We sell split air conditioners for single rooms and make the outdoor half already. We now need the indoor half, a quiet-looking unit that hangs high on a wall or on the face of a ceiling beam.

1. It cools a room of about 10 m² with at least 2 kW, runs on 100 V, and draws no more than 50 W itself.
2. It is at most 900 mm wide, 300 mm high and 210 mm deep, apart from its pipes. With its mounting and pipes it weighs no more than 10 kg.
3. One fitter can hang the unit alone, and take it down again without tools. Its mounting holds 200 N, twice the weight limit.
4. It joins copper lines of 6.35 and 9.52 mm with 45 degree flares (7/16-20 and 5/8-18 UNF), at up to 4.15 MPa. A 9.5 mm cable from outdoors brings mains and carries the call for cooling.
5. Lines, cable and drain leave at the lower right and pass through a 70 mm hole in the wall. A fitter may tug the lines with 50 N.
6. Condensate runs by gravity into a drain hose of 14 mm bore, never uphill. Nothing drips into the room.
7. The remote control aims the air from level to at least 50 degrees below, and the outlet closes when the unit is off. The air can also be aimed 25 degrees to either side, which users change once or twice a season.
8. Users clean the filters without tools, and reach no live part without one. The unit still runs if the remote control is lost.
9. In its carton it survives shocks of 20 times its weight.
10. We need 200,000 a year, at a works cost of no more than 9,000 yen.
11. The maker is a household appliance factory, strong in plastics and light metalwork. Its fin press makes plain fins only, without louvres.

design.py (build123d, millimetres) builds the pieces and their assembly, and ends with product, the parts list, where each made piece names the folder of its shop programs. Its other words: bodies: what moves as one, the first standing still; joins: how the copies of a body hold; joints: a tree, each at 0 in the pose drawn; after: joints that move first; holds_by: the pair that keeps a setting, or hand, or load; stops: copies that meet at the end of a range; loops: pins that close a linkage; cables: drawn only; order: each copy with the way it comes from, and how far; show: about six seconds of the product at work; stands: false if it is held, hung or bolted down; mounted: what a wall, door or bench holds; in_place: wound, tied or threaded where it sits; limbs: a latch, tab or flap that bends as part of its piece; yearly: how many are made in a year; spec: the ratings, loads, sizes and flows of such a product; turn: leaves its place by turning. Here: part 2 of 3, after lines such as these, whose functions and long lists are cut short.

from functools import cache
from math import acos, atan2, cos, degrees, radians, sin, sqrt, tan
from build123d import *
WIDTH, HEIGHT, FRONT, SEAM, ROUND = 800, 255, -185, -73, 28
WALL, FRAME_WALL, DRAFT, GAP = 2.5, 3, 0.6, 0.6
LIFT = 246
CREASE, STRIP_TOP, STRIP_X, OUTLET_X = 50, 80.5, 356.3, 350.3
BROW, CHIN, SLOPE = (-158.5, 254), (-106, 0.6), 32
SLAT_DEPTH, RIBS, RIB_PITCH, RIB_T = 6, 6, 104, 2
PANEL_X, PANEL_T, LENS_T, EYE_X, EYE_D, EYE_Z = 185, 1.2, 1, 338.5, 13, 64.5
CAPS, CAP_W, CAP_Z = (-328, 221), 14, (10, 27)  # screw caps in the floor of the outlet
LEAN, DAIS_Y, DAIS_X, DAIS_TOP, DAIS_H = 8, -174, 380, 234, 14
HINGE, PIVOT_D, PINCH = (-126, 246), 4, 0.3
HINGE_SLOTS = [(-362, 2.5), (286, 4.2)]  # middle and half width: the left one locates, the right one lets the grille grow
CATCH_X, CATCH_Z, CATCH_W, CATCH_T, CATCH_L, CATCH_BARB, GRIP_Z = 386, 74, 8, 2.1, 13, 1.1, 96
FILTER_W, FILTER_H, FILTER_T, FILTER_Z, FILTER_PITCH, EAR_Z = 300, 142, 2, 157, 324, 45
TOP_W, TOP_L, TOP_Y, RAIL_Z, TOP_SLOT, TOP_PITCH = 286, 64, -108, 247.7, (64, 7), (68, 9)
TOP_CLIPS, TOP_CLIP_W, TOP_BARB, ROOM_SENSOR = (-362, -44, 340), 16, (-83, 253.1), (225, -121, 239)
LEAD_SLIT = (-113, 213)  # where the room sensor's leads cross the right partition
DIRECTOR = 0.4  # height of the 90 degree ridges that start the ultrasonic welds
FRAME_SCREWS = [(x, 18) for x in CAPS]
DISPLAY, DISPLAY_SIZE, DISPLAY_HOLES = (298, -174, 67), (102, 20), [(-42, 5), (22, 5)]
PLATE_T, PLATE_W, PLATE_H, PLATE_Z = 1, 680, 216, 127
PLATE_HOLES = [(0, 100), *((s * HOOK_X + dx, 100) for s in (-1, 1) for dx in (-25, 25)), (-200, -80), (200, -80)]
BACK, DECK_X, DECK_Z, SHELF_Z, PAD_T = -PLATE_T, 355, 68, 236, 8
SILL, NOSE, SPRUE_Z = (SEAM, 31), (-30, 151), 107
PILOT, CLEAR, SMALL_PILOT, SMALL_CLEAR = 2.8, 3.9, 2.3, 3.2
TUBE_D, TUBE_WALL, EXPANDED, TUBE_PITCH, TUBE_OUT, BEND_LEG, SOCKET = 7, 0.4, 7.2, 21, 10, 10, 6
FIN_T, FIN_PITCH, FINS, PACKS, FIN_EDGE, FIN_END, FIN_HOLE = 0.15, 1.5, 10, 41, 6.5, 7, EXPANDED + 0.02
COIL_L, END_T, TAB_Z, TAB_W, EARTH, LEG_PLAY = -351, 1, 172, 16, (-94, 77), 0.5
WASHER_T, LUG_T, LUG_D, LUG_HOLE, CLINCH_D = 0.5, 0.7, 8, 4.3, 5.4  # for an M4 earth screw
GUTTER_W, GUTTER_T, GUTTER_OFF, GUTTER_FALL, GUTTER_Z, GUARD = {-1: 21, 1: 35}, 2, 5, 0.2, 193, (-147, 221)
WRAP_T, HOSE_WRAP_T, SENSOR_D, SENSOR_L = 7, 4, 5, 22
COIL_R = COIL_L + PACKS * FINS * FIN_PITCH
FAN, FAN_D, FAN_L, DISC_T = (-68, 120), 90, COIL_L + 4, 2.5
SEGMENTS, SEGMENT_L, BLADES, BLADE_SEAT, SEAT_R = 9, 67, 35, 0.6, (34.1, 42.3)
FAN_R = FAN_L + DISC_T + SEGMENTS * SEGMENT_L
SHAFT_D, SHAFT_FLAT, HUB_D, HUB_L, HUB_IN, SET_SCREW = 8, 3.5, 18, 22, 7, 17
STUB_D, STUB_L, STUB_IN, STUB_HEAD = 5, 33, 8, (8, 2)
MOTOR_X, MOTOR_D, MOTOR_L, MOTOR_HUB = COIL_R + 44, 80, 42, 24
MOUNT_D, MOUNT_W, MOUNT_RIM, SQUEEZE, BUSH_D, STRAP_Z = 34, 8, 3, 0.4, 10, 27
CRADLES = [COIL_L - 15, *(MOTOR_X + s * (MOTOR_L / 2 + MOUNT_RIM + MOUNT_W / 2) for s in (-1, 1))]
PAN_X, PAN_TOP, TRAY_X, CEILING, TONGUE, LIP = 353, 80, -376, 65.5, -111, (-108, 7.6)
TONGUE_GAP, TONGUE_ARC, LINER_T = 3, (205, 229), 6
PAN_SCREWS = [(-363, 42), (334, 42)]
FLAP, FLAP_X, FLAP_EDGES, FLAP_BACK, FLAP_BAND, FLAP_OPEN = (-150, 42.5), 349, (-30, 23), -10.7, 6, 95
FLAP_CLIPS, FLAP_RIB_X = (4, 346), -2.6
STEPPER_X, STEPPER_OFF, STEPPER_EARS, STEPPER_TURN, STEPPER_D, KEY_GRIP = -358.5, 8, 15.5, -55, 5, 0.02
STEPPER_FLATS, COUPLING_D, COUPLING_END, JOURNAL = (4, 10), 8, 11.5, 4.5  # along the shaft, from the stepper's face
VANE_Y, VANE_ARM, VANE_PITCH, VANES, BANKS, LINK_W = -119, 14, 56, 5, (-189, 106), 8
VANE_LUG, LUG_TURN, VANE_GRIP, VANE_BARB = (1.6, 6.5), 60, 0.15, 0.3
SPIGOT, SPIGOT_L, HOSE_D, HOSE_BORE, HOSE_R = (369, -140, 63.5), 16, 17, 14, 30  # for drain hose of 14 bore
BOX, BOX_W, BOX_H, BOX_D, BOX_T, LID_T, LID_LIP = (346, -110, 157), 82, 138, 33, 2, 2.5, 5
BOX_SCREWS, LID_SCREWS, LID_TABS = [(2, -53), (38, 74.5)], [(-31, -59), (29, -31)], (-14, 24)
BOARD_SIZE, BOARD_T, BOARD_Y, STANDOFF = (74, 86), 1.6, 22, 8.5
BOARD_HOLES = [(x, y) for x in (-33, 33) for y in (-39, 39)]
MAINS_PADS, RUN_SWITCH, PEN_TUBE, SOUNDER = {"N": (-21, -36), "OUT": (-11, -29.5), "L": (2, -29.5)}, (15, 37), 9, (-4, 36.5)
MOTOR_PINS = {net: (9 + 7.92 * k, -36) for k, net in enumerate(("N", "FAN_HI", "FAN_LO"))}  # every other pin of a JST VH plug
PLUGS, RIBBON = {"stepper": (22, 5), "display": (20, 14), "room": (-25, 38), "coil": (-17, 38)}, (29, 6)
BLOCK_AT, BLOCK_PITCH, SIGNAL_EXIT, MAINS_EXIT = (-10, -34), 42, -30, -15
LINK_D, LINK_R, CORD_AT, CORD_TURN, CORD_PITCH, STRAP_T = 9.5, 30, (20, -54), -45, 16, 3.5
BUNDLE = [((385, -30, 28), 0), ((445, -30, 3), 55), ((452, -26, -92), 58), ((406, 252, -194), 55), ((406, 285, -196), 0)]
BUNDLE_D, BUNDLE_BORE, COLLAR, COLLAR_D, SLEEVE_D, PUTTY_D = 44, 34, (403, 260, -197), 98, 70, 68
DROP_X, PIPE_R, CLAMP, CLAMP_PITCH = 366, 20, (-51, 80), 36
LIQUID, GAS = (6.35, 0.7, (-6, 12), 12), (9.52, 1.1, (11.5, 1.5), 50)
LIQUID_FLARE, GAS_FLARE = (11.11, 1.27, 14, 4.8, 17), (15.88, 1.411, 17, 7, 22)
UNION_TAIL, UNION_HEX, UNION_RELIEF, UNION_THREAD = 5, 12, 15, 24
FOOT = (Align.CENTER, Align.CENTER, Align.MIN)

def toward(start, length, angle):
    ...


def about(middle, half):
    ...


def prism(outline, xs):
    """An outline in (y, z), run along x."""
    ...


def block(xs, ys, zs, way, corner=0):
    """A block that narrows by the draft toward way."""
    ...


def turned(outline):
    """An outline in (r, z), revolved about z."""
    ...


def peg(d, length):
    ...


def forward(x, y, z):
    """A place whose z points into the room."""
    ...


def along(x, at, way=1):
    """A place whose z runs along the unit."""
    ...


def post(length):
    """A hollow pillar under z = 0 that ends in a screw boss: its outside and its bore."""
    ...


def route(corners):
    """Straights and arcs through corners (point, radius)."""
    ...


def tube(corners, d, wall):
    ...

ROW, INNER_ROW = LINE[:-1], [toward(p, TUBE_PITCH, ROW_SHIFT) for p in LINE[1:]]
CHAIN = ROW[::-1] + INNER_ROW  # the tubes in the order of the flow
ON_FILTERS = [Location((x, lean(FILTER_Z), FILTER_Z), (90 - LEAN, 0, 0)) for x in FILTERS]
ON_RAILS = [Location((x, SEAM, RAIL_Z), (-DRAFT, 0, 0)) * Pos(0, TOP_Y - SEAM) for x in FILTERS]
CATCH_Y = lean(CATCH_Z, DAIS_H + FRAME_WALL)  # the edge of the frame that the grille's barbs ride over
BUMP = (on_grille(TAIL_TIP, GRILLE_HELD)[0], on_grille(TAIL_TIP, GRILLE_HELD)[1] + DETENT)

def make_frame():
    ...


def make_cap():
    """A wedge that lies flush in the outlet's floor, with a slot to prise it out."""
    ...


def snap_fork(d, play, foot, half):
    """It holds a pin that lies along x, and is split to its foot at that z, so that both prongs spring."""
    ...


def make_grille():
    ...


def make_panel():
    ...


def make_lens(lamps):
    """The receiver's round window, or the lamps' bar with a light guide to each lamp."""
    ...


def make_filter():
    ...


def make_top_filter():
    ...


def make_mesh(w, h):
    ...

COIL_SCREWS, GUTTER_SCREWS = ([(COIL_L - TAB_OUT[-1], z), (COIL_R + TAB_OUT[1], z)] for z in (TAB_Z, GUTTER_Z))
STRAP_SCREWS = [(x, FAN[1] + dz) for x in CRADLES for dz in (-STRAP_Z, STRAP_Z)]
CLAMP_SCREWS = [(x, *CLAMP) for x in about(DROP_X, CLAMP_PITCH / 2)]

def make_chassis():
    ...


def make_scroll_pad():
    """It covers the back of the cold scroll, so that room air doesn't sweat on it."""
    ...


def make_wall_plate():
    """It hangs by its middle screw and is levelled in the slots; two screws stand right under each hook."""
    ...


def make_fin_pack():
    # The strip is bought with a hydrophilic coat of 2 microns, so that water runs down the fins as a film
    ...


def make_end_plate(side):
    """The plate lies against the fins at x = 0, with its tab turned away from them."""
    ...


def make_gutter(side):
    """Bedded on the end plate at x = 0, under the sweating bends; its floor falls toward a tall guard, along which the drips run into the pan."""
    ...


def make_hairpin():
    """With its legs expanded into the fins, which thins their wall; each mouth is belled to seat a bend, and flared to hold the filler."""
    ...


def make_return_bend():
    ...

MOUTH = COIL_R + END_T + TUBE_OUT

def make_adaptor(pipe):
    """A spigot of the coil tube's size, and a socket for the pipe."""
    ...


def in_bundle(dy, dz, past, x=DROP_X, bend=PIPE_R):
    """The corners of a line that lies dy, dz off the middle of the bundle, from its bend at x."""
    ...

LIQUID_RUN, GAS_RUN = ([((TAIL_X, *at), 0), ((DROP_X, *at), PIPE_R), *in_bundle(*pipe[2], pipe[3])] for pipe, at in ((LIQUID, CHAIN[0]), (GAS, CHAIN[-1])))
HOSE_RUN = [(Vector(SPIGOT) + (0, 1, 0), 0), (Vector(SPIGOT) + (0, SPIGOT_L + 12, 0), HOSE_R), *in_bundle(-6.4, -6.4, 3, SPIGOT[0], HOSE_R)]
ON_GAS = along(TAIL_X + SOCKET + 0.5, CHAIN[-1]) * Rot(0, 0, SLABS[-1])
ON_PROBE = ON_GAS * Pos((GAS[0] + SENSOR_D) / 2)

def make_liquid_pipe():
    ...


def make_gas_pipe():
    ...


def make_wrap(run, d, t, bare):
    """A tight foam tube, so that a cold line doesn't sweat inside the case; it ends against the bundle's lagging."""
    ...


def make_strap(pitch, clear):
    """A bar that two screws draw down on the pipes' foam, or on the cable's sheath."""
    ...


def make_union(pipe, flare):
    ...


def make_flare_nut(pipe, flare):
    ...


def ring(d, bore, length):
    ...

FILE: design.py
def make_sensor_clip():
    """It snaps over the gas pipe and presses the probe against it."""
    with BuildSketch() as both:
        Circle(GAS[0] / 2 - 0.1)
        with Locations(((GAS[0] + SENSOR_D) / 2, 0)):
            Circle(SENSOR_D / 2 - 0.1)
        make_hull()
    with BuildPart() as clip:
        with BuildSketch():
            offset(both.sketch, 0.4)
            add(both.sketch, mode=Mode.SUBTRACT)
            Rectangle(GAS[0], 6.5, align=(Align.MAX, Align.CENTER), mode=Mode.SUBTRACT)
        extrude(amount=8)
    return clip.part

def make_earth_lug():
    with BuildPart() as lug:
        with BuildSketch():
            Circle(LUG_D / 2)
            Rectangle(11, 3.4, align=(Align.MAX, Align.CENTER))
            Circle(LUG_HOLE / 2, mode=Mode.SUBTRACT)
        extrude(amount=LUG_T)
        with Locations((-8.5, 0, 0)):
            Box(5, 3.4, 3, align=FOOT)
    return lug.part


# ---------------------------------------------------------------- fan
def blade_seat():
    """A groove that centres the next piece; the ridge in its floor is the weld's energy director, drawn into what it melts into."""
    (inner, outer), r = SEAT_R, sum(SEAT_R) / 2
    return turned([(inner, 0), (outer, 0), (outer, BLADE_SEAT), (r + DIRECTOR, BLADE_SEAT), (r, BLADE_SEAT - DIRECTOR), (r - DIRECTOR, BLADE_SEAT), (inner, BLADE_SEAT)])


def make_fan_segment():
    with BuildPart() as blade:
        with BuildSketch(Plane.XY.offset(DISC_T)):
            with BuildLine():
                belly = ThreePointArc((33.6, -0.9), (37.9, -2.4), (40.8, -6))
                back = ThreePointArc((42.5, -5.3), (39.2, -0.2), (33.8, 0.9))
                Line(belly @ 1, back @ 0)
                Line(back @ 1, belly @ 0)
            make_face()
        extrude(amount=SEGMENT_L - DISC_T + BLADE_SEAT, taper=0.52)
    with BuildPart() as segment:
        add(ring(FAN_D, 63, DISC_T))
        add(blade_seat(), mode=Mode.SUBTRACT)
        # The pitch swells and shrinks five times a turn, against a whistle
        add([Rot(0, 0, 360 * k / BLADES + sin(radians(5 * 360 * k / BLADES))) * blade.part for k in range(BLADES)])
    return segment.part


def make_stub_disc():
    with BuildPart() as disc:
        Cylinder(FAN_D / 2, DISC_T, align=FOOT)
        add(ring(2 * SEAT_R[1] - 0.2, 2 * SEAT_R[0] + 0.2, DISC_T + BLADE_SEAT))
        add(peg(STUB_D + 5, STUB_IN))
        Hole(STUB_D / 2)
    return disc.part


def make_stub():
    with BuildPart() as stub:
        add(turned([(0, STUB_IN - STUB_L), (STUB_D / 2 - 0.5, STUB_IN - STUB_L), (STUB_D / 2, STUB_IN - STUB_L + 1), (STUB_D / 2, STUB_IN), (0, STUB_IN)]))
        with Locations((0, 0, STUB_IN)):
            Cylinder(STUB_HEAD[0] / 2, STUB_HEAD[1], align=FOOT)
    return stub.part


def make_hub_disc():  # moulded straight on the hub, with no rubber between
    with BuildPart() as disc:
        Cylinder(FAN_D / 2, DISC_T, align=FOOT)
        add(blade_seat(), mode=Mode.SUBTRACT)
        add(Rot(180, 0, 0) * peg(HUB_D + 5, HUB_IN))
        Cylinder(HUB_D / 2, 2 * HUB_L, mode=Mode.SUBTRACT)
    return disc.part


def make_hub():
    with BuildPart() as hub:
        add(ring(HUB_D, SHAFT_D, HUB_L))
        with Locations(Location((0, 0, SET_SCREW), (0, 90, 0))):
            Cylinder(2, HUB_D, align=FOOT, mode=Mode.SUBTRACT)  # M4
    return hub.part


def make_motor():
    with BuildPart() as motor:
        Cylinder(MOTOR_D / 2, MOTOR_L)
        fillet(motor.edges().filter_by(GeomType.CIRCLE), 4)
        Cylinder(MOTOR_HUB / 2, MOTOR_L + 2 * (MOUNT_W + MOUNT_RIM))
        with Locations((0, 0, -MOTOR_L / 2)):
            Cylinder(SHAFT_D / 2 + 0.03, 2 * MOTOR_L, mode=Mode.SUBTRACT)
    return motor.part


def make_motor_shaft():
    tip = FAN_R - HUB_IN - MOTOR_X
    with BuildPart() as shaft:
        with Locations((0, 0, tip)):
            Cylinder(SHAFT_D / 2 - 0.01, MOTOR_L / 2 - tip, align=FOOT)
        with Locations((SHAFT_FLAT + 2, 0, tip)):
            Box(4, SHAFT_D, HUB_L, align=FOOT, mode=Mode.SUBTRACT)
    return shaft.part


def make_mount(bore):
    """A rubber ring: its seat lies about z = 0, its rim above."""
    with BuildPart() as mount:
        Cylinder(MOUNT_D / 2, MOUNT_W)
        with Locations((0, 0, MOUNT_W / 2)):
            Cylinder(MOUNT_D / 2 + 2, MOUNT_RIM, align=FOOT)
        Hole(bore / 2 - 0.3)
        if bore < MOTOR_HUB:
            add(Pos(0, 0, -1) * ring(MOTOR_HUB, bore + 8, MOUNT_W), mode=Mode.SUBTRACT)
    return mount.part


def make_bush():
    top = MOUNT_W / 2 + MOUNT_RIM
    with BuildPart() as bush:
        add(Pos(0, 0, top) * Rot(180, 0, 0) * peg(BUSH_D, MOUNT_W + MOUNT_RIM))
        with Locations((0, 0, top)):
            Cylinder(BUSH_D / 2 + 2, 2, align=FOOT)
        add(Pos(0, 0, top + 2) * Rot(180, 0, 0) * peg(STUB_D + 0.4, top + 2 + MOUNT_W / 2), mode=Mode.SUBTRACT)
    return bush.part


def make_retainer():
    r = MOUNT_D / 2 - SQUEEZE
    with BuildPart() as strap:
        with BuildSketch(Plane.YZ):
            Circle(r + 3)
            Rectangle(2 * STRAP_Z + 10, 2 * 3)
            Circle(r, mode=Mode.SUBTRACT)
        extrude(amount=MOUNT_W, both=True)
        add(block(about(0, MOUNT_W / 2), (-50, 50), (0, r + 5), "+Z"), mode=Mode.INTERSECT)
        with GridLocations(0, 2 * STRAP_Z, 1, 2):
            Hole(CLEAR / 2)
    return strap.part


# ---------------------------------------------------------------- outlet
UNDERSIDE = [(-177, 52), (-168, 55), (-142, 56), (-127, CEILING), (TONGUE, CEILING)]
BED = [(-127.4, CEILING + WALL), (-142.7, 58.5), (-165.4, 57.7), (-165.7, PAN_TOP)]  # the trough's floor and front wall
VANE_XS = [[x + (k - (VANES - 1) / 2) * VANE_PITCH for k in range(VANES)] for x in BANKS]
STEPPER = toward(FLAP, STEPPER_OFF, 90 + STEPPER_TURN)
STEPPER_SCREWS = [toward(STEPPER, s * STEPPER_EARS, STEPPER_TURN) for s in (-1, 1)]


def on_flap(run, opened):
    """Where a point of the flap's back lies when it is opened so far."""
    return toward(toward(FLAP, run, opened - SLOPE), FLAP_BACK, opened - SLOPE + 90)


ON_SPIGOT = Location(SPIGOT, (-90, 0, 0))


def pan_ends():
    """The hollows of the tray under the left bends and of the sump at the right."""
    # The end wall stands up to the liner's back slope, as a dam between the tray and the vanes' pivots
    slope = prism([*LINER_TOP[2:], (TONGUE, PAN_TOP), (TONGUE, LINER_TOP[2][1])], (TRAY_X, 0))
    dam = slope & block((-PAN_X, 0), (FRONT, SEAM), (CEILING, PAN_TOP + 1), "+Z")
    return [block((TRAY_X + 2.3, 0.5 - OUTLET_X), (-160, TONGUE - WALL), (CEILING + 2.7, PAN_TOP + 30), "-Z") - dam,
            block((OUTLET_X - 1, SPIGOT[0] + 7.5), (-154, SPIGOT[1] - 2), (57.7, PAN_TOP + 30), "-Z")]


TONGUE_R = FAN_D / 2 + TONGUE_GAP
TONGUE_BACK = [toward(FAN, TONGUE_R, TONGUE_ARC[1]), toward(FAN, TONGUE_R + WALL, TONGUE_ARC[1]), (TONGUE + 0.3, 93), (TONGUE + 0.15, PAN_TOP)]

def make_pan():
    top, span = PAN_TOP, about(0, PAN_X)
    trough = [*UNDERSIDE, (TONGUE + 0.15, top), (TONGUE - 2.35, top), (TONGUE - WALL, CEILING + WALL), *BED, (-167.9, top), (-168.2, 57.5), (-177, 54.5)]
    shut, opened = on_flap(-25, 0), on_flap(19, FLAP_OPEN)
    with BuildSketch() as tongue:  # its face runs round the fan, and pins the vortex
        with BuildLine():
            face = CenterArc(FAN, TONGUE_R, TONGUE_ARC[0], TONGUE_ARC[1] - TONGUE_ARC[0])
            Polyline(*TONGUE_BACK, (TONGUE - 2.35, top), (TONGUE - 2.1, (face @ 0).Y), face @ 0)
        make_face()
    with BuildPart() as pan:
        add(prism(trough, span))
        add(prism(tongue.sketch, span) & block((COIL_L + 1.5, COIL_R - 1.5), (-200, 0), (top, FAN[1]), "+Z"))
        # End walls of the trough and of the mouth
        add(prism([*UNDERSIDE[1:], (TONGUE + 0.15, top), (-167.9, top)], span) - block(about(0, OUTLET_X + 0.2), (-200, 0), (50, top + 1), "-Z"))
        cheek = [*UNDERSIDE, (SEAM, CEILING), (SEAM - 0.4, SILL[1] - 3), (LIP[0] + 1.5, LIP[1] - 2), (LIP[0], LIP[1] - 2), (-111, 7.6), (-146, 27.5), (-176, 48.5)]
        add(prism(cheek, span) - block(about(0, OUTLET_X + 0.3), (-200, 0), (0, top), "+Z"))
        # Tray, sump and spigot, and fingers that keep the stepper's leads on the dry side
        add([block((TRAY_X, 1 - PAN_X), (-162.3, TONGUE - 0.1), (CEILING + 0.1, top), "-X"), block((PAN_X - 1, SPIGOT[0] + 9.7), (-156.3, SPIGOT[1] + 0.2), (55, top), "+X")])
        add(ON_SPIGOT * Pos(0, 0, -0.5) * peg(HOSE_BORE + 0.6, SPIGOT_L + 0.5))
        add([*pan_ends(), spigot_bore()], mode=Mode.SUBTRACT)
        add([block(about(x, 4), (-173, -171.2), (55, 68), "+Z") for x in range(-330, 240, 110)])
        # Hanger with both stops for the flap, and its two pivots
        hanger = [(shut[0] + 0.3, 53), shut, toward(FLAP, 4.5, 235), toward(FLAP, 4.5, 305), opened, (opened[0] + 0.2, 64.5), (-142, 57), (-168, 56)]
        add(prism(hanger, about(0, 3)) & block(about(0, 1.5), (-200, 0), (30, CEILING), "-Z"))
        with Locations(*[along(x, FLAP) for x in FLAP_CLIPS]):
            Cylinder(PIVOT_D / 2, 9.8)
        # Tall tabs that bear on the chassis; holes for their screws and the vanes; the stepper's seat
        for (x, _), end, way in zip(PAN_SCREWS, span, ("-X", "-Z")):
            add(block((x - 6, end - (1 if end > 0 else -1)), (SEAM - 3.2, SEAM), (SILL[1] + 1, CEILING), way))
        add(tab_window(), mode=Mode.SUBTRACT)
        with Locations(*[forward(x, SEAM, z) for x, z in PAN_SCREWS]):
            Cylinder(CLEAR / 2, 8, mode=Mode.SUBTRACT)
        with Locations(*[(x, VANE_Y, CEILING) for bank in VANE_XS for x in bank]):
            Cylinder(PIVOT_D / 2, 8, mode=Mode.SUBTRACT)
        add([along(-PAN_X, at, -1) * peg(6, -PAN_X - STEPPER_X) for at in STEPPER_SCREWS])
        with Locations(*[along(STEPPER_X, at) for at in STEPPER_SCREWS]):
            Cylinder(SMALL_PILOT / 2, 6.5, align=FOOT, mode=Mode.SUBTRACT)
        with Locations(along(-PAN_X, FLAP)):
            Cylinder(COUPLING_D / 2 + 0.5, 8, mode=Mode.SUBTRACT)
    return pan.part


def tab_window():
    """The slide that forms the flap's right pivot leaves through it."""
    return block((FLAP_CLIPS[1] - 5.3, OUTLET_X + 0.7), (SEAM - 4, SEAM + 1), (FLAP[1] - 0.3, 57), "-Y")


def spigot_bore():
    return ON_SPIGOT * Pos(0, 0, SPIGOT_L) * Rot(180, 0, 0) * peg(10.8, SPIGOT_L + 4)


LINER_TOP = [(BED[3][0] + LINER_T, PAN_TOP), (BED[3][0] + LINER_T + 0.4, BED[2][1] + LINER_T), (-144.5, BED[1][1] + LINER_T), (-129, BED[0][1] + LINER_T), (TONGUE - 7, PAN_TOP)]


def make_liner():
    """It keeps the pan's outside dry, and roofs over the vanes' pivots, so that all drips run to the sump."""
    roof = [(TONGUE - 2.35, PAN_TOP), (TONGUE - 2.45, CEILING + 6.5), (VANE_Y - 4, CEILING + 6.5), (VANE_Y - 4.5, CEILING + WALL)]
    with BuildPart() as liner:
        add(prism([*BED, *LINER_TOP, *roof], (-WIDTH, WIDTH)))
        add(block(about(0, OUTLET_X + 0.1), (-200, 0), (50, PAN_TOP), "-Z"), mode=Mode.INTERSECT)
    return liner.part


def stepper_flats(play):
    """The 5 mm shaft of a 24 mm geared stepper, 3 mm across its flats."""
    with BuildSketch() as flats:
        Circle(STEPPER_D / 2 + play)
        Rectangle(3 + 2 * play, 6, mode=Mode.INTERSECT)
    return flats.sketch


def make_flap():
    """About its pivot; z points into the unit and y to its rear edge."""
    (front, rear), back = FLAP_EDGES, FLAP_BACK
    with BuildSketch() as section:
        with BuildLine():
            Polyline((front + 0.2, back - 2), (front, back), (rear, back), (rear - 0.1, back - 3.5))
            ThreePointArc((rear - 0.1, back - 3.5), (0, back - 3.6), (front + 0.2, back - 2))
        make_face()
        Polygon((FLAP_BAND - 0.8, back - 4), (FLAP_BAND + 0.8, back - 4), (FLAP_BAND, back - 2.9), align=None, mode=Mode.SUBTRACT)
    with BuildSketch() as lug:  # its slot grips the coupling's flats
        Circle(4.5)
        Polygon((-7, back), (7, back), toward((0, 0), 4.5, 12), toward((0, 0), 4.5, 168), align=None)
        half = 1.5 - KEY_GRIP
        Polygon((-half, -2.8), (half, -2.8), (half, 2.3), (half + 1, 5), (-half - 1, 5), (-half, 2.3), align=None, mode=Mode.SUBTRACT)
    journal = STEPPER_X + COUPLING_END + JOURNAL / 2
    with BuildPart() as flap:
        add(prism(section.sketch, about(0, FLAP_X + 1)))
        add(block(about(0, FLAP_X), (-50, 50), (back - 5, back), "-Z"), mode=Mode.INTERSECT)
        add([block(about(s * FLAP_X, 3), (FLAP_BAND, rear + 1), (back - 5, back + 1), "+Z") for s in (-1, 1)], mode=Mode.SUBTRACT)
        # Drive lug and three snap forks: the flap is pushed on from the front, after the frame
        add(Pos(journal + JOURNAL + 0.3) * (prism(lug.sketch, about(0, 3)) & block(about(0, 2), (-9, 9), (back, 6), "+Z")))
        add([Pos(x) * snap_fork(d, 0.1, back, 1.5) for x, d in ((journal, STEPPER_D), *((x, PIVOT_D) for x in FLAP_CLIPS))])
        # A rib beside the hanger stops the flap to the right, as the coupling does to the left, and keeps its ends off the outlet's walls
        add(block(about(FLAP_RIB_X, RIB_T / 2), about(0, 4), (back, 3), "+Z"))
    return flap.part


def make_stepper():
    """About its shaft, with the face at z = 0."""
    with BuildPart() as stepper:
        with Locations((0, STEPPER_OFF, -19)):
            Cylinder(12, 19, align=FOOT)
        with BuildSketch():
            with Locations((0, STEPPER_OFF)):
                SlotCenterToCenter(2 * STEPPER_EARS, 7)
                with GridLocations(2 * STEPPER_EARS, 0, 2, 1):
                    Circle(SMALL_CLEAR / 2, mode=Mode.SUBTRACT)
        extrude(amount=-0.8)
        Cylinder(4.5, 1.5, align=FOOT)
        Cylinder(2.55, 16, mode=Mode.SUBTRACT)
    return stepper.part


def make_stepper_shaft():
    flats, tip = STEPPER_FLATS
    with BuildPart() as shaft:
        with Locations((0, 0, -7.9)):
            Cylinder(STEPPER_D / 2, flats + 7.9, align=FOOT)
        with BuildSketch(Plane.XY.offset(flats)):
            add(stepper_flats(0))
        extrude(amount=tip - flats)
    return shaft.part


def make_coupling():
    """Pressed on the stepper's flats, it carries them through the pan's end wall to the flap."""
    flats, tip = STEPPER_FLATS
    with BuildPart() as coupling:
        add(Pos(0, 0, COUPLING_END) * Rot(180, 0, 0) * peg(COUPLING_D, COUPLING_END - flats))
        with Locations((0, 0, COUPLING_END)):
            Cylinder(STEPPER_D / 2, JOURNAL, align=FOOT)
        with BuildSketch(Plane.XY.offset(COUPLING_END + JOURNAL)):
            add(stepper_flats(0))
        extrude(amount=5)
        with BuildSketch():
            add(stepper_flats(-KEY_GRIP))
        extrude(amount=tip + 0.2, mode=Mode.SUBTRACT)
    return coupling.part


def make_vane():
    r, top = PIVOT_D / 2, WALL + 0.1
    collar, root = [(r + 1, -2), (r + 1, -0.1)], -7
    with BuildPart() as vane:
        with BuildSketch(Plane.YZ) as blade:
            Polygon((-2, -1), (34, -1), (34, -18), (28, -28), (4, -34), (-2, -30), align=None)
            fillet(blade.vertices().filter_by(lambda v: v.X > 0), 4)
        extrude(amount=0.8, both=True)
        # The pivot is a split pin with barbs, whose halves spring against the pan's hole
        add(turned([(0, root - 2), (r, root - 2), (r + VANE_GRIP, -2), *collar, (0, -0.1)]))
        # Shank and barb have the hole's radius and are set outward, so that they pass when the halves close
        with Locations(*[(0, y, -0.1) for y in about(0, VANE_GRIP)]):
            Cylinder(r, top + 0.1, align=FOOT)
        with Locations(*[(0, y, top) for y in about(0, VANE_GRIP + VANE_BARB)]):
            Cone(r, r - 0.9, 3, align=FOOT)
        with Locations((0, 0, root)):
            Box(8, 1.4, 16, align=FOOT, mode=Mode.SUBTRACT)
        # The link's pin has a bayonet lug, which passes its keyway only beyond the stops
        add(Pos(0, VANE_ARM) * turned([(0, -2), *collar, (r, -0.1), (r, top), (0, top)]))
        with Locations((0, VANE_ARM, top)):
            Box(*VANE_LUG, 1.6, align=FOOT)
    return vane.part


def make_link():
    with BuildPart() as link:
        with BuildSketch():
            SlotCenterToCenter((VANES - 1) * VANE_PITCH + 6, LINK_W)
            with GridLocations(VANE_PITCH, 0, VANES, 1):
                Circle(PIVOT_D / 2 + 0.1, mode=Mode.SUBTRACT)
                Rectangle(VANE_LUG[0] + 0.4, VANE_LUG[1] + 0.4, LUG_TURN, mode=Mode.SUBTRACT)
        extrude(amount=WALL)
    return link.part


# ---------------------------------------------------------------- controls
def box_room():
    return block(about(0, BOX_W / 2 - BOX_T), about(0, BOX_H / 2 - BOX_T), (BOX_T, BOX_D), "-Z", 2)


BLOCK_SCREWS = [(x, BLOCK_AT[1]) for x in about(BLOCK_AT[0], BLOCK_PITCH / 2)]
BOX_BOSSES = [*((x, y + BOARD_Y) for x, y in BOARD_HOLES), *BLOCK_SCREWS]
CORD_SCREWS, CORD_Z = [toward(CORD_AT, s * CORD_PITCH / 2, CORD_TURN + 90) for s in (-1, 1)], BOX_T + LINK_D - 1


def cord_inlet():
    """A slot through the box's lower rear corner, in line with the clamp, so that the link cable sweeps in on a wide bend."""
    with BuildPart() as inlet:
        with BuildSketch(), Locations(toward(CORD_AT, 25, CORD_TURN)):
            SlotOverall(40, LINK_D + 3, CORD_TURN)
        extrude(amount=9, taper=3.5)
    return inlet.part


def wire_notches():
    """Low-voltage leads leave at the top, mains leads at the bottom; the wall toward the coil is shut."""
    return [block(about(x, 5), about(s * BOX_H / 2, 5), (BOX_D - 10, BOX_D), "-Z") for x, s in ((SIGNAL_EXIT, 1), (MAINS_EXIT, -1))]


def tab_slots():
    return [block(about(x, 5.5), about(BOX_H / 2 - 0.5, 2), about(BOX_D - LID_LIP + 0.9, 1.5), "-Y") for x in LID_TABS]


def make_box():
    with BuildPart() as box:
        add(block(about(0, BOX_W / 2), about(0, BOX_H / 2), (0, BOX_D), "-Z", 4))
        with BuildSketch(), Locations((BOX_SCREWS[1][0] - 1, BOX_SCREWS[1][1] - 2)):  # ear for the upper screw
            RectangleRounded(11, 14, 2)
        extrude(amount=BOX_T)
        add([box_room(), *wire_notches(), *tab_slots()], mode=Mode.SUBTRACT)
        for places, height in ((BOX_BOSSES, STANDOFF), (CORD_SCREWS, CORD_Z)):
            with Locations(*places):
                add(Pos(0, 0, 1) * peg(6, height - 1))
                add(Pos(0, 0, height) * Rot(180, 0, 0) * peg(SMALL_PILOT + 0.1, height), mode=Mode.SUBTRACT)
        with Locations(*[(*at, BOX_D) for at in LID_SCREWS]):
            add(post(BOX_D)[0])
            add(post(BOX_D)[1], mode=Mode.SUBTRACT)
        with Locations(*BOX_SCREWS):
            Hole(CLEAR / 2)
        add(cord_inlet(), mode=Mode.SUBTRACT)
    return box.part


ON_SWITCH = Location((RUN_SWITCH[0], RUN_SWITCH[1] + BOARD_Y), (180, 0, 0))


def pen_bore():
    return ON_SWITCH * Pos(0, 0, -LID_T) * peg(4, PEN_TUBE + LID_T)


def make_lid():
    """Two tabs hook into the box's top wall and two screws hold its foot; a pen reaches the run switch down the tube."""
    w, h = BOX_W / 2 - BOX_T - 0.3, BOX_H / 2 - BOX_T - 0.3
    with BuildPart() as lid:
        with BuildSketch():
            RectangleRounded(BOX_W, BOX_H, 4)
            with Locations(*LID_SCREWS):
                Circle(CLEAR / 2, mode=Mode.SUBTRACT)
            with Locations((SOUNDER[0], SOUNDER[1] + BOARD_Y)), GridLocations(4, 4, 3, 2):  # sound holes
                Circle(1, mode=Mode.SUBTRACT)
        extrude(amount=LID_T)
        add(block(about(0, w), about(0, h), (-LID_LIP, 0), "-Z", 2) - block(about(0, w - 1.5), about(0, h - 1.5), (-LID_LIP, 0), "+Z", 0.6))
        with Locations(*[(x, h + 0.6, -LID_LIP) for x in LID_TABS]):
            Box(10, 3.2, 2, align=FOOT)
        add(ON_SWITCH * peg(7, PEN_TUBE))
        add(pen_bore(), mode=Mode.SUBTRACT)
    return lid.part


def board(size, holes):
    with BuildPart() as part:
        Box(*size, BOARD_T, align=FOOT)
        with Locations(*holes):
            Hole(SMALL_CLEAR / 2)
    return part.part


def make_main_board():
    with BuildPart() as part:
        add(board(BOARD_SIZE, BOARD_HOLES))
        with Locations(*MAINS_PADS.values()):
            Hole(1.1)
    return part.part


def make_display_board():
    return board(DISPLAY_SIZE, DISPLAY_HOLES)


TERMINALS = {"N": -13.5, "OUT": -4.5, "L": 4.5, "EARTH": 13.5}


def make_terminal_block():
    with BuildPart() as part:
        Box(BLOCK_PITCH + 8, 20, 14, align=FOOT)
        with Locations((0, 0, 14)):
            with GridLocations(BLOCK_PITCH, 0, 2, 1):
                CounterBoreHole(SMALL_CLEAR / 2, 3.2, 11)
            with Locations(*[(x, 0) for x in TERMINALS.values()]):
                Box(7, 20, 8, mode=Mode.SUBTRACT)
    return part.part


# ---------------------------------------------------------------- pipe bundle
def make_hose():
    return tube(HOSE_RUN, HOSE_D, (HOSE_D - HOSE_BORE) / 2)


def make_lagging():
    return tube(BUNDLE, BUNDLE_D, (BUNDLE_D - BUNDLE_BORE) / 2)


def make_collar():
    r = SLEEVE_D / 2  # for a 70 mm wall hole
    return turned([(r - 2.2, 3.2), (r + 2, 3.2), (COLLAR_D / 2 - 1.5, 2.2), (COLLAR_D / 2, 1.2), (COLLAR_D / 2, 0), (r, 0), (r - 0.3, -22), (r - 2.5, -22)])


def make_putty():
    r = SLEEVE_D / 2 - 2.2
    with BuildPart() as putty:
        with BuildSketch(Plane.XZ):
            with BuildLine():
                Polyline((0, 12), (0, -8), (r - 0.13, -8), (r, 3.2), (PUTTY_D / 2, 3.2))
                TangentArc((0, 12), (PUTTY_D / 2, 3.2), tangent=(1, 0))
            make_face()
        revolve(axis=Axis.Z)
        add(forward(*COLLAR).inverse() * tube(BUNDLE, BUNDLE_D - 0.4, 0), mode=Mode.SUBTRACT)
    return putty.part


def make_screw(d, length):
    """Pan-head tapping screw."""
    head = 0.95 * d
    return turned([(0, -length), (0.1 * d, -length), (d / 2, 0.8 * d - length), (d / 2, 0), (head, 0), (head, 0.48 * d), (0.65 * d, 0.83 * d), (0, 0.83 * d)])


def between(a, b, x, way):
    """The place of a U-tube whose mouths are at tubes a and b."""
    return Location(Plane((x, *a), x_dir=(0, b[0] - a[0], b[1] - a[1]), z_dir=(way, 0, 0)))


def at_end(run):
    end, way = Vector(run[-1][0]), (Vector(run[-1][0]) - Vector(run[-2][0])).normalized()
    return Location(Plane(end - way * SOCKET, z_dir=way))


IN_BOX = forward(*BOX)
ON_FLAP = Location((0, *FLAP), (-SLOPE, 0, 0))
ON_PANEL = forward(EYE_X, FRONT + PANEL_T, EYE_Z)
ON_DISPLAY = forward(*DISPLAY) * Pos(0, 0, -BOARD_T)
ON_BOARD = IN_BOX * Pos(0, BOARD_Y, STANDOFF)
ON_LUG = along(COIL_R + END_T + WASHER_T, EARTH)

if __name__ == "__main__":
    U = Pos(0, 0, LIFT)
    fins, hairpin, bend, segment = make_fin_pack(), make_hairpin(), make_return_bend(), make_fan_segment()
    vane, link, retainer, mount = make_vane(), make_link(), make_retainer(), make_mount(MOTOR_HUB)
    filter_frame, mesh, top_filter, top_mesh = make_filter(), make_mesh(FILTER_W, FILTER_H), make_top_filter(), make_mesh(TOP_W, TOP_L)
    cap, sensor = make_cap(), ring(SENSOR_D, 0, SENSOR_L)
    screw, small, short, wall_screw = make_screw(3.5, 13), make_screw(2.9, 9.5), make_screw(2.9, 6.5), make_screw(4.2, 25)
    assembly = Compound(children=[
        U * make_chassis(),  # Chassis-1
        U * make_scroll_pad(),  # Scroll pad-1
        U * Pos(0, 0, PLATE_Z) * make_wall_plate(),  # Wall plate-1
        U * make_frame(),  # Front frame-1
        U * make_grille(),  # Grille-1
        *[U * Pos(x) * cap for x in CAPS],  # Screw cap
        U * ON_PANEL * make_panel(),  # Display panel-1
        U * ON_PANEL * make_lens(False),  # Lens-1
        U * ON_PANEL * make_lens(True),  # Lamp lens-1
        U * ON_DISPLAY * make_display_board(),  # Display board-1
        *[U * at * filter_frame for at in ON_FILTERS],  # Filter frame
        *[U * at * Pos(0, 0, FILTER_T) * mesh for at in ON_FILTERS],  # Filter mesh
        *[U * at * top_filter for at in ON_RAILS],  # Top filter frame
        *[U * at * Pos(0, 0, FILTER_T) * top_mesh for at in ON_RAILS],  # Top filter mesh
        *[U * along(COIL_L + k * FINS * FIN_PITCH, (0, 0)) * fins for k in range(PACKS)],  # Fin pack
        U * Pos(COIL_L, 0, 0) * make_end_plate(-1),  # Left end plate-1
        U * Pos(COIL_R, 0, 0) * make_end_plate(1),  # Right end plate-1
        *[U * between(a, b, MOUTH, -1) * hairpin for a, b in zip(CHAIN[::2], CHAIN[1::2])],  # Hairpin
        *[U * between(a, b, MOUTH - SOCKET, 1) * bend for a, b in zip(CHAIN[1::2], CHAIN[2::2])],  # Return bend

        U * along(MOUTH, CHAIN[0]) * make_adaptor(LIQUID),  # Liquid adaptor-1
        U * along(MOUTH, CHAIN[-1]) * make_adaptor(GAS),  # Gas adaptor-1
        U * make_liquid_pipe(),  # Liquid pipe-1
        U * make_gas_pipe(),  # Gas pipe-1
        U * at_end(LIQUID_RUN) * make_union(LIQUID, LIQUID_FLARE),  # Liquid union-1
        U * at_end(GAS_RUN) * make_union(GAS, GAS_FLARE),  # Gas union-1
        U * at_end(LIQUID_RUN) * make_flare_nut(LIQUID, LIQUID_FLARE),  # Liquid flare nut-1
        U * at_end(GAS_RUN) * make_flare_nut(GAS, GAS_FLARE),  # Gas flare nut-1
        U * make_wrap(LIQUID_RUN, LIQUID[0], WRAP_T, 15),  # Liquid wrap-1
        U * make_wrap(GAS_RUN, GAS[0], WRAP_T, 15),  # Gas wrap-1
        U * forward(DROP_X, *CLAMP) * make_strap(CLAMP_PITCH, CLEAR),  # Pipe clamp-1
        U * Pos(COIL_L - END_T, 0, 0) * make_gutter(-1),  # Left gutter-1
        U * Pos(COIL_R + END_T, 0, 0) * make_gutter(1),  # Right gutter-1
        U * ON_GAS * make_sensor_clip(),  # Sensor clip-1
        *[U * at * sensor for at in (ON_PROBE, along(ROOM_SENSOR[0] + 5, ROOM_SENSOR[1:], -1))],  # Thermistor
        *[U * along(FAN_L + DISC_T + k * SEGMENT_L, FAN) * Rot(0, 0, 4 * k) * segment for k in range(SEGMENTS)],  # Fan segment
        U * along(FAN_L, FAN) * make_stub_disc(),  # Stub disc-1
        U * along(FAN_L, FAN) * make_stub(),  # Stub shaft-1
        U * along(FAN_R, FAN) * make_hub_disc(),  # Hub disc-1
        U * along(FAN_R - HUB_IN, FAN) * make_hub(),  # Hub-1
        U * along(FAN_R - HUB_IN + SET_SCREW, FAN) * Rot(0, 90, 0) * Pos(0, 0, SHAFT_FLAT + 5) * turned([(0, 0), (2, 0), (2, -4.5), (1.55, -5), (0, -5)]),  # Set screw-1
        U * along(MOTOR_X, FAN) * make_motor(),  # Fan motor-1
        U * along(MOTOR_X, FAN) * make_motor_shaft(),  # Motor shaft-1
        *[U * along(x, FAN, way) * mount for x, way in zip(CRADLES[1:], (1, -1))],  # Motor ring
        U * along(CRADLES[0], FAN) * make_mount(BUSH_D),  # Bearing holder-1
        U * along(CRADLES[0], FAN) * make_bush(),  # Bush-1
        *[U * forward(x, *FAN) * retainer for x in CRADLES],  # Retainer
        U * make_pan(),  # Drain pan-1
        U * make_liner(),  # Pan liner-1
        U * ON_FLAP * make_flap(),  # Flap-1
        U * along(STEPPER_X, FLAP) * Rot(0, 0, STEPPER_TURN) * make_stepper(),  # Stepper-1
        U * along(STEPPER_X, FLAP) * Rot(0, 0, -SLOPE) * make_stepper_shaft(),  # Stepper shaft-1
        U * along(STEPPER_X, FLAP) * Rot(0, 0, -SLOPE) * make_coupling(),  # Coupling-1
        *[U * Pos(x, VANE_Y, CEILING) * vane for bank in VANE_XS for x in bank],  # Vane
        *[U * Pos(x, VANE_Y + VANE_ARM, CEILING) * link for x in BANKS],  # Link bar
        U * IN_BOX * make_box(),  # Control box-1
        U * IN_BOX * Pos(0, 0, BOX_D) * make_lid(),  # Box lid-1
        U * ON_BOARD * make_main_board(),  # Main board-1
        U * IN_BOX * Pos(*BLOCK_AT, STANDOFF) * make_terminal_block(),  # Terminal block-1
        U * IN_BOX * Location((*CORD_AT, CORD_Z), (0, 0, CORD_TURN + 90)) * make_strap(CORD_PITCH, SMALL_CLEAR),  # Cord clamp-1
        U * make_hose(),  # Drain hose-1
        U * ON_SPIGOT * Pos(0, 0, 3) * ring(HOSE_D + 1.2, HOSE_D - 0.4, 6),  # Hose clip-1
        U * make_wrap(HOSE_RUN, HOSE_D, HOSE_WRAP_T, 8.5),  # Hose wrap-1
        U * make_lagging(),  # Lagging-1
        U * forward(*COLLAR) * make_collar(),  # Wall collar-1
        U * forward(*COLLAR) * make_putty(),  # Putty-1
        *[U * forward(x, FAN[0] - 3, z) * screw for x, z in STRAP_SCREWS],  # Retainer screw
        *[U * forward(x, SEAM - END_T, z) * screw for x, z in COIL_SCREWS],  # Coil screw
        *[U * forward(x, SEAM - WALL, z) * screw for x, z in GUTTER_SCREWS],  # Gutter screw
        *[U * forward(*at) * Pos(0, 0, STRAP_T) * screw for at in CLAMP_SCREWS],  # Clamp screw
        *[U * forward(x, SEAM - 3.05, z) * screw for x, z in PAN_SCREWS],  # Pan screw
        *[U * forward(x, SEAM - FRAME_WALL, z) * screw for x, z in FRAME_SCREWS],  # Frame screw
        *[U * IN_BOX * Pos(*at, BOX_T) * screw for at in BOX_SCREWS],  # Box screw
        *[U * IN_BOX * Pos(*at, BOX_D + LID_T) * screw for at in LID_SCREWS],  # Lid screw
        *[U * IN_BOX * Pos(*at, CORD_Z + STRAP_T) * small for at in CORD_SCREWS],  # Cord screw
        *[U * ON_BOARD * Pos(*at, BOARD_T) * small for at in BOARD_HOLES],  # Board screw
        *[U * IN_BOX * Pos(*at, STANDOFF + 3) * small for at in BLOCK_SCREWS],  # Terminal screw
        *[U * ON_DISPLAY * Pos(*at) * Rot(180, 0, 0) * small for at in DISPLAY_HOLES],  # Display screw
        *[U * along(STEPPER_X - 0.8, at, -1) * short for at in STEPPER_SCREWS],  # Stepper screw
        U * along(COIL_R, EARTH, -1) * turned([(2, -0.9), (CLINCH_D / 2, -0.9), (CLINCH_D / 2, 0), (3.95, 0), (3.95, 2), (2, 2)]),  # Earth nut-1
        U * along(COIL_R + END_T, EARTH) * ring(LUG_D, LUG_HOLE, WASHER_T),  # Lock washer-1
        U * ON_LUG * make_earth_lug(),  # Earth lug-1
        U * ON_LUG * Pos(0, 0, LUG_T) * turned([(0, -5), (1.55, -5), (2, -4.5), (2, 0), (4, 0), (4, 1.4), (2.45, 3.1), (0, 3.1)]),  # Earth screw-1
        *[U * forward(x, BACK, PLATE_Z + z) * wall_screw for x, z in PLATE_HOLES],  # Wall screw
    ])


def up(x, y, z):
    return [x, y, z + LIFT]


def copies(name, count):
    return [f"{name}-{k + 1}" for k in range(count)]


def made(folder, material, finish, **more):
    return {"folder": folder, "material": material, "finish": finish, **more}


def bought(name, material, finish, grams, **more):
    return {"bought": name, "material": material, "finish": finish, "grams": grams, **more}


def put(names, way=(0, -1, 0), travel=130, **more):
    return {"put": [names] if isinstance(names, str) else names, "from": list(way), "travel": travel, **more}


def flare_thread(flare, male, start):
    return [{"male": male, "d": flare[0], "pitch": flare[1], "from": [0, 0, start], "to": [0, 0, UNION_THREAD]}]


def lead(colour, d, *points):
    return {"d": d, "finish": f"{colour} plastic", "through": [["case", up(*at), list(way)] for at, way in points]}


def in_box(x, y, z):
    return tuple((IN_BOX * Pos(x, y, z)).position)


def on_board(x, y, height=0):
    return in_box(x, y + BOARD_Y, STANDOFF + BOARD_T + height), AHEAD


def from_plug(name, k):
    """A low-voltage lead rises from its pin, runs up under the lid, and leaves by the top of the box."""
    x, y = PLUGS[name][0] + 2 * k, PLUGS[name][1]
    return on_board(x, y, 6), (on_board(x, y + 3, 15)[0], ABOVE), (in_box(SIGNAL_EXIT + k - 2, BOX_H / 2, BOX_D - 7.5), ABOVE), (in_box(-BOX_W / 2, BOX_H / 2 + 3, BOX_D - 8 - k), LEFT)


def down_the_box(k):
    """Behind the gutter's guard, then over the pan's rim to its dry side."""
    x = BOX[0] - BOX_W / 2 - 2.5
    return ((x, -135 + k, 215), BELOW), ((x, -135 + k, 90), BELOW), *(((x + k, y, PAN_TOP + 1.5), AHEAD) for y in (-142, -168)), ((x + k, -169.6, PAN_TOP - 2), BELOW)


def terminal(net, side):
    return in_box(BLOCK_AT[0] + TERMINALS[net], BLOCK_AT[1] + 6 * side, STANDOFF + 10), BEHIND


def out_below(k):
    """A mains lead leaves by the bottom of the box."""
    x = MAINS_EXIT + 2 * k - 3
    return (in_box(x, BLOCK_AT[1] - 8, BOX_D - 6.5), BELOW), (in_box(x, -BOX_H / 2, BOX_D - 7.5), BELOW), (in_box(x, -BOX_H / 2 - 4, 10), BEHIND), (in_box(x, -BOX_H / 2 - 4, -4), BEHIND)


CREAM, PALE, STEEL = "#e4e2c8 plastic", "#d9dcd0 plastic", "galvanised steel DX51D"
LEFT, RIGHT, ABOVE, BELOW, AHEAD, BEHIND = (-1, 0, 0), (1, 0, 0), (0, 0, 1), (0, 0, -1), (0, -1, 0), (0, 1, 0)
HAIRPINS, BENDS, FIN_PACKS = copies("Hairpin", len(ROW)), copies("Return bend", len(ROW) - 1), copies("Fin pack", PACKS)
DRUM = ["Stub disc-1", *copies("Fan segment", SEGMENTS), "Hub disc-1"]
ALL_VANES = [(f"vane {b * VANES + k + 1}", f"Vane-{b * VANES + k + 1}", b + 1, k, x) for b, bank in enumerate(VANE_XS) for k, x in enumerate(bank)]
PIPE_END = list((Vector(BUNDLE[-1][0]) - Vector(BUNDLE[-2][0])).normalized())
ALL_FILTERS = [(name, k) for name in ("Filter", "Top filter") for k in (1, 2)]
FLAP_IN = [0, *toward((0, 0), 1, 90 - SLOPE)]
FILTER_UP = [0, sin(radians(LEAN)), cos(radians(LEAN))]
COLOURS = {"N": "white", "L": "black", "OUT": "red", "EARTH": "green", "FAN_LO": "blue", "FAN_HI": "orange"}
# The link cable leaves its clamp, passes under the pipe clamp and joins the bundle, on bends of over three times its size
LINK_END, LINK_KNEE = (in_box(*toward(CORD_AT, run, CORD_TURN), CORD_Z - LINK_D / 2 + 0.5) for run in (-5, 33))
LINK_PATH = route([(LINK_END, 0), (LINK_KNEE, LINK_R), ((385, -49, 70), LINK_R), *in_bundle(6, 10.5, 30, 381, LINK_R)])
LINK_RUN = [(LINK_END, tuple(LINK_PATH % 0)), *((tuple(edge @ (k / 3)), tuple(edge % (k / 3))) for edge in LINK_PATH.edges() for k in (1, 2, 3))]

# The grille's catches ride over the frame's edge, and the frame's tongues give way to the hinge tails
LIMBS = [
    *[{"name": f"catch {k + 1}", "of": "Grille-1", "box": [[x - 5, CATCH_Y - CATCH_L + 0.5, CATCH_Z - 2], [x + 5, CATCH_Y + 6, CATCH_Z + 3]],
       "at": up(x, CATCH_Y - CATCH_L + 0.5, CATCH_Z + 1), "axis": RIGHT, "range": [0, 4]} for k, x in enumerate((-CATCH_X, CATCH_X))],
    *[{"name": f"detent {k + 1}", "of": "Front frame-1", "box": [[x - 8, BUMP[0] - 24, BUMP[1] - 5], [x + 8, BUMP[0] + 4, BUMP[1] + 1]],
       "at": up(x, BUMP[0] - 24, BUMP[1] - 3), "axis": LEFT, "range": [0, 2]} for k, (x, _) in enumerate(HINGE_SLOTS)],
]
GIVEN_WAY = {limb["name"]: limb["range"][1] for limb in LIMBS}

CABLES = [
    lead("grey", LINK_D, *LINK_RUN),
    *[lead(COLOURS[net], 2.6, (LINK_END, tuple(-(LINK_PATH % 0))), (in_box(BLOCK_AT[0] + TERMINALS[net], BLOCK_AT[1] - 13, STANDOFF + 9), ABOVE), terminal(net, -1)) for net in TERMINALS],
    *[lead(COLOURS[net], 2.6, on_board(*at), terminal(net, 1)) for net, at in MAINS_PADS.items()],
    lead("green", 2, (terminal("EARTH", 1)[0], AHEAD), *out_below(3), ((COIL_R + 30, TONGUE + 5, EARTH[1] - 3), LEFT), (tuple((ON_LUG * Pos(-11, 0, 1.5)).position), RIGHT)),
    *[lead(COLOURS[net], 1.6, on_board(*at, 9), *out_below(k), ((MOTOR_X + 12 + 2 * k, FAN[0] - 12, DECK_Z + 4), BEHIND),
           ((MOTOR_X + 12 + 2 * k, FAN[0], FAN[1] - MOTOR_D / 2), ABOVE)) for k, (net, at) in enumerate(MOTOR_PINS.items())],
    *[lead("black", 1, *from_plug("room", k), ((COIL_R + 34, -112 + k, GUARD[1] + 1), LEFT), ((COIL_R + 24, -109 + k, 213), LEFT),
           *(((COIL_R + dx, LEAD_SLIT[0] + 1, LEAD_SLIT[1] + k - 0.5), LEFT) for dx in (3, -2)), ((ROOM_SENSOR[0] + 5, ROOM_SENSOR[1], ROOM_SENSOR[2] + k - 0.5), LEFT)) for k in (0, 1)],
    *[lead("black", 1, *from_plug("coil", k), ((COIL_R + 42, -90, 246), BEHIND), ((COIL_R + 48, -50, 248), BEHIND),
           (tuple((ON_PROBE * Pos(k - 0.5, 0, SENSOR_L)).position), LEFT)) for k in (0, 1)],
    *[lead("blue", 1, *from_plug("stepper", k), *down_the_box(k), ((COIL_R + 25, -169.6, 59 + k), LEFT), ((-PAN_X, -169.6, 59 + k), LEFT),
           ((STEPPER_X - 12, -166, 55), BELOW), ((STEPPER_X - 5 - 2 * k, STEPPER[0] - 12, STEPPER[1]), BEHIND)) for k in range(5)],
    *[lead("grey", 1, *from_plug("display", k), *down_the_box(k + 5), ((DISPLAY[0] + RIBBON[0] + 3.6 * k - 5, -169.6, 66 + k), RIGHT),
           ((DISPLAY[0] + RIBBON[0] + 3.6 * k, DISPLAY[1] + BOARD_T, DISPLAY[2] + RIBBON[1]), AHEAD)) for k in range(6)],
]

product = {
    "name": "Wall-mounted air conditioner, indoor unit",
    "yearly": 200000,
    "pieces": {
        "Chassis": made("chassis", "HIPS", "#dcd6ba plastic"),
        "Scroll pad": made("scroll_pad", "foam", "white rubber"),
        "Wall plate": made("wall_plate", STEEL, "zinc steel"),
        "Front frame": made("front_frame", "HIPS", CREAM),
        "Grille": made("grille", "ABS", CREAM),
        "Screw cap": made("screw_cap", "HIPS", CREAM),
        "Display panel": made("display_panel", "HIPS", CREAM),
        "Lens": made("lens", "PC", "black plastic"),  # it passes infrared only
        "Lamp lens": made("lamp_lens", "PC", "#59636b clear"),
        "Display board": made("display_board", "FR4", "green plastic"),
        "Filter frame": made("filter_frame", "PP", PALE),
        "Filter mesh": made("filter_mesh", "fabric", "#c4c6b4 plastic"),
        "Top filter frame": made("top_filter_frame", "PP", PALE),
        "Top filter mesh": made("top_filter_mesh", "fabric", "#c4c6b4 plastic"),
        "Fin pack": made("fin_pack", "aluminium 1050-H14", "aluminium"),
        "Left end plate": made("left_end_plate", STEEL, "zinc steel"),
        "Right end plate": made("right_end_plate", STEEL, "zinc steel"),
        "Hairpin": made("hairpin", "copper", "copper", set=True),
        "Return bend": made("return_bend", "copper", "copper"),
        "Liquid adaptor": bought("copper brazing adaptor, 7 spigot to 6.35 socket", "copper", "copper", 1.7),
        "Gas adaptor": bought("copper brazing adaptor, 7 spigot to 9.52 socket", "copper", "copper", 2.5),
        "Liquid pipe": made("liquid_pipe", "copper", "copper"),
        "Gas pipe": made("gas_pipe", "copper", "copper"),
        "Liquid union": made("liquid_union", "brass C360", "brass", threads=flare_thread(LIQUID_FLARE, True, UNION_RELIEF)),
        "Gas union": made("gas_union", "brass C360", "brass", threads=flare_thread(GAS_FLARE, True, UNION_RELIEF)),
        "Liquid flare nut": bought("SAE flare nut 1/4, 7/16-20 UNF", "brass", "brass", 20, threads=flare_thread(LIQUID_FLARE, False, UNION_RELIEF + 1)),
        "Gas flare nut": bought("SAE flare nut 3/8, 5/8-18 UNF", "brass", "brass", 34, threads=flare_thread(GAS_FLARE, False, UNION_RELIEF + 1)),
        "Liquid wrap": bought("closed-cell foam tube, 6.35 bore, 7 wall", "foam", "dark grey rubber", 3),
        "Gas wrap": bought("closed-cell foam tube, 9.52 bore, 7 wall", "foam", "dark grey rubber", 4),
        "Hose wrap": bought("closed-cell foam tube, 17 bore, 4 wall", "foam", "dark grey rubber", 1),
        "Pipe clamp": made("pipe_clamp", "PP-GF30", "white plastic"),
        "Left gutter": made("left_gutter", "HIPS", "white plastic"),
        "Right gutter": made("right_gutter", "HIPS", "white plastic"),
        "Sensor clip": bought("spring clip for a 5 mm probe on 9.52 tube", "stainless spring steel 301", "stainless steel", 0.8, flexible=True),
        "Earth nut": {"bought": "CLINCH M4"},
        "Thermistor": bought("NTC thermistor probe 10k, 5 x 22", "copper", "black plastic", 3),
        "Lock washer": bought("toothed lock washer DIN 6797 A 4.3", "spring steel", "zinc steel", 0.14),

        "Earth lug": bought("ring terminal M4 for 2 mm2 wire", "copper", "tin", 0.7),
        "Fan segment": made("fan_segment", "SAN", "#30343a plastic"),
        "Stub disc": made("stub_disc", "SAN", "#30343a plastic"),
        "Stub shaft": made("stub_shaft", "stainless steel 304", "stainless steel"),
        "Hub disc": made("hub_disc", "SAN", "#30343a plastic"),
        "Hub": made("hub", "aluminium 6061-T6", "aluminium"),
        "Set screw": {"bought": "ISO4026 M4x5"},  # with a locking patch on its thread
        "Fan motor": bought("fan motor 100 V 20 W, 80 x 42, with capacitor and thermal fuse", "steel", "#d8d4c4 plastic", 1100),  # its iron is packed in resin
        "Motor shaft": bought("fan motor 100 V 20 W, 80 x 42, with capacitor and thermal fuse", "steel", "steel", 30),
        "Motor ring": made("motor_ring", "rubber EPDM", "black rubber"),
        "Bearing holder": made("bearing_holder", "rubber EPDM", "black rubber"),
        "Bush": made("bush", "acetal (POM)", "white plastic"),
        "Retainer": made("retainer", "PP-GF30", "white plastic"),
        "Drain pan": made("drain_pan", "HIPS", PALE),
        "Pan liner": made("pan_liner", "foam", "white rubber"),
        "Flap": made("flap", "ABS", CREAM),
        "Stepper": bought("geared stepper motor 24BYJ48, 12 V 1 W, 64:1", "steel", "zinc steel", 30),
        "Stepper shaft": bought("geared stepper motor 24BYJ48, 12 V 1 W, 64:1", "brass", "brass", 3),
        "Coupling": made("coupling", "acetal (POM)", "white plastic"),
        "Vane": made("vane", "PP", PALE),
        "Link bar": made("link_bar", "PP", PALE),
        "Control box": made("control_box", "ABS V0", "dark grey plastic"),
        "Box lid": made("box_lid", "ABS V0", "dark grey plastic"),
        "Main board": made("main_board", "FR4", "green plastic"),
        "Terminal block": bought("terminal block, 4 poles, 250 V 20 A", "PBT", "black plastic", 25),
        "Cord clamp": made("cord_clamp", "PA6-GF30 V0", "white plastic"),
        "Hose clip": bought("spring band hose clip, 17", "stainless spring steel 301", "stainless steel", 2, flexible=True),
        "Drain hose": bought("drain hose, 14 bore", "HDPE", "#d8d2b8 plastic", 45, flexible=True),
        "Lagging": bought("pipe lagging with wrapping tape, 44 across", "foam", "#d6cca6 plastic", 40),
        "Wall collar": made("wall_collar", "PVC", "#dccda0 plastic"),
        "Putty": bought("sealing putty", "polybutene mastic", "#63686a rubber", 45),
        **{f"{name} screw": {"bought": "TAPPING 3.5x13"} for name in ("Retainer", "Coil", "Gutter", "Clamp", "Pan", "Frame", "Box", "Lid")},
        **{f"{name} screw": {"bought": "TAPPING 2.9x9.5"} for name in ("Board", "Display", "Terminal", "Cord")},
        "Stepper screw": {"bought": "TAPPING 2.9x6.5"},
        "Earth screw": {"bought": "ISO7045 M4x5"},
        "Wall screw": {"bought": "TAPPING 4.2x25"},  # into plugs in the wall
    },
    "bodies": {
        "case": ["Chassis-1"],
        "fan": [*DRUM, "Stub shaft-1", "Hub-1", "Set screw-1", "Motor shaft-1"],
        "flap": ["Flap-1", "Coupling-1", "Stepper shaft-1"],
        "grille": ["Grille-1"],
        **{body: [copy] for body, copy, *_ in ALL_VANES},
        **{f"link {b}": [f"Link bar-{b}"] for b in (1, 2)},
    },
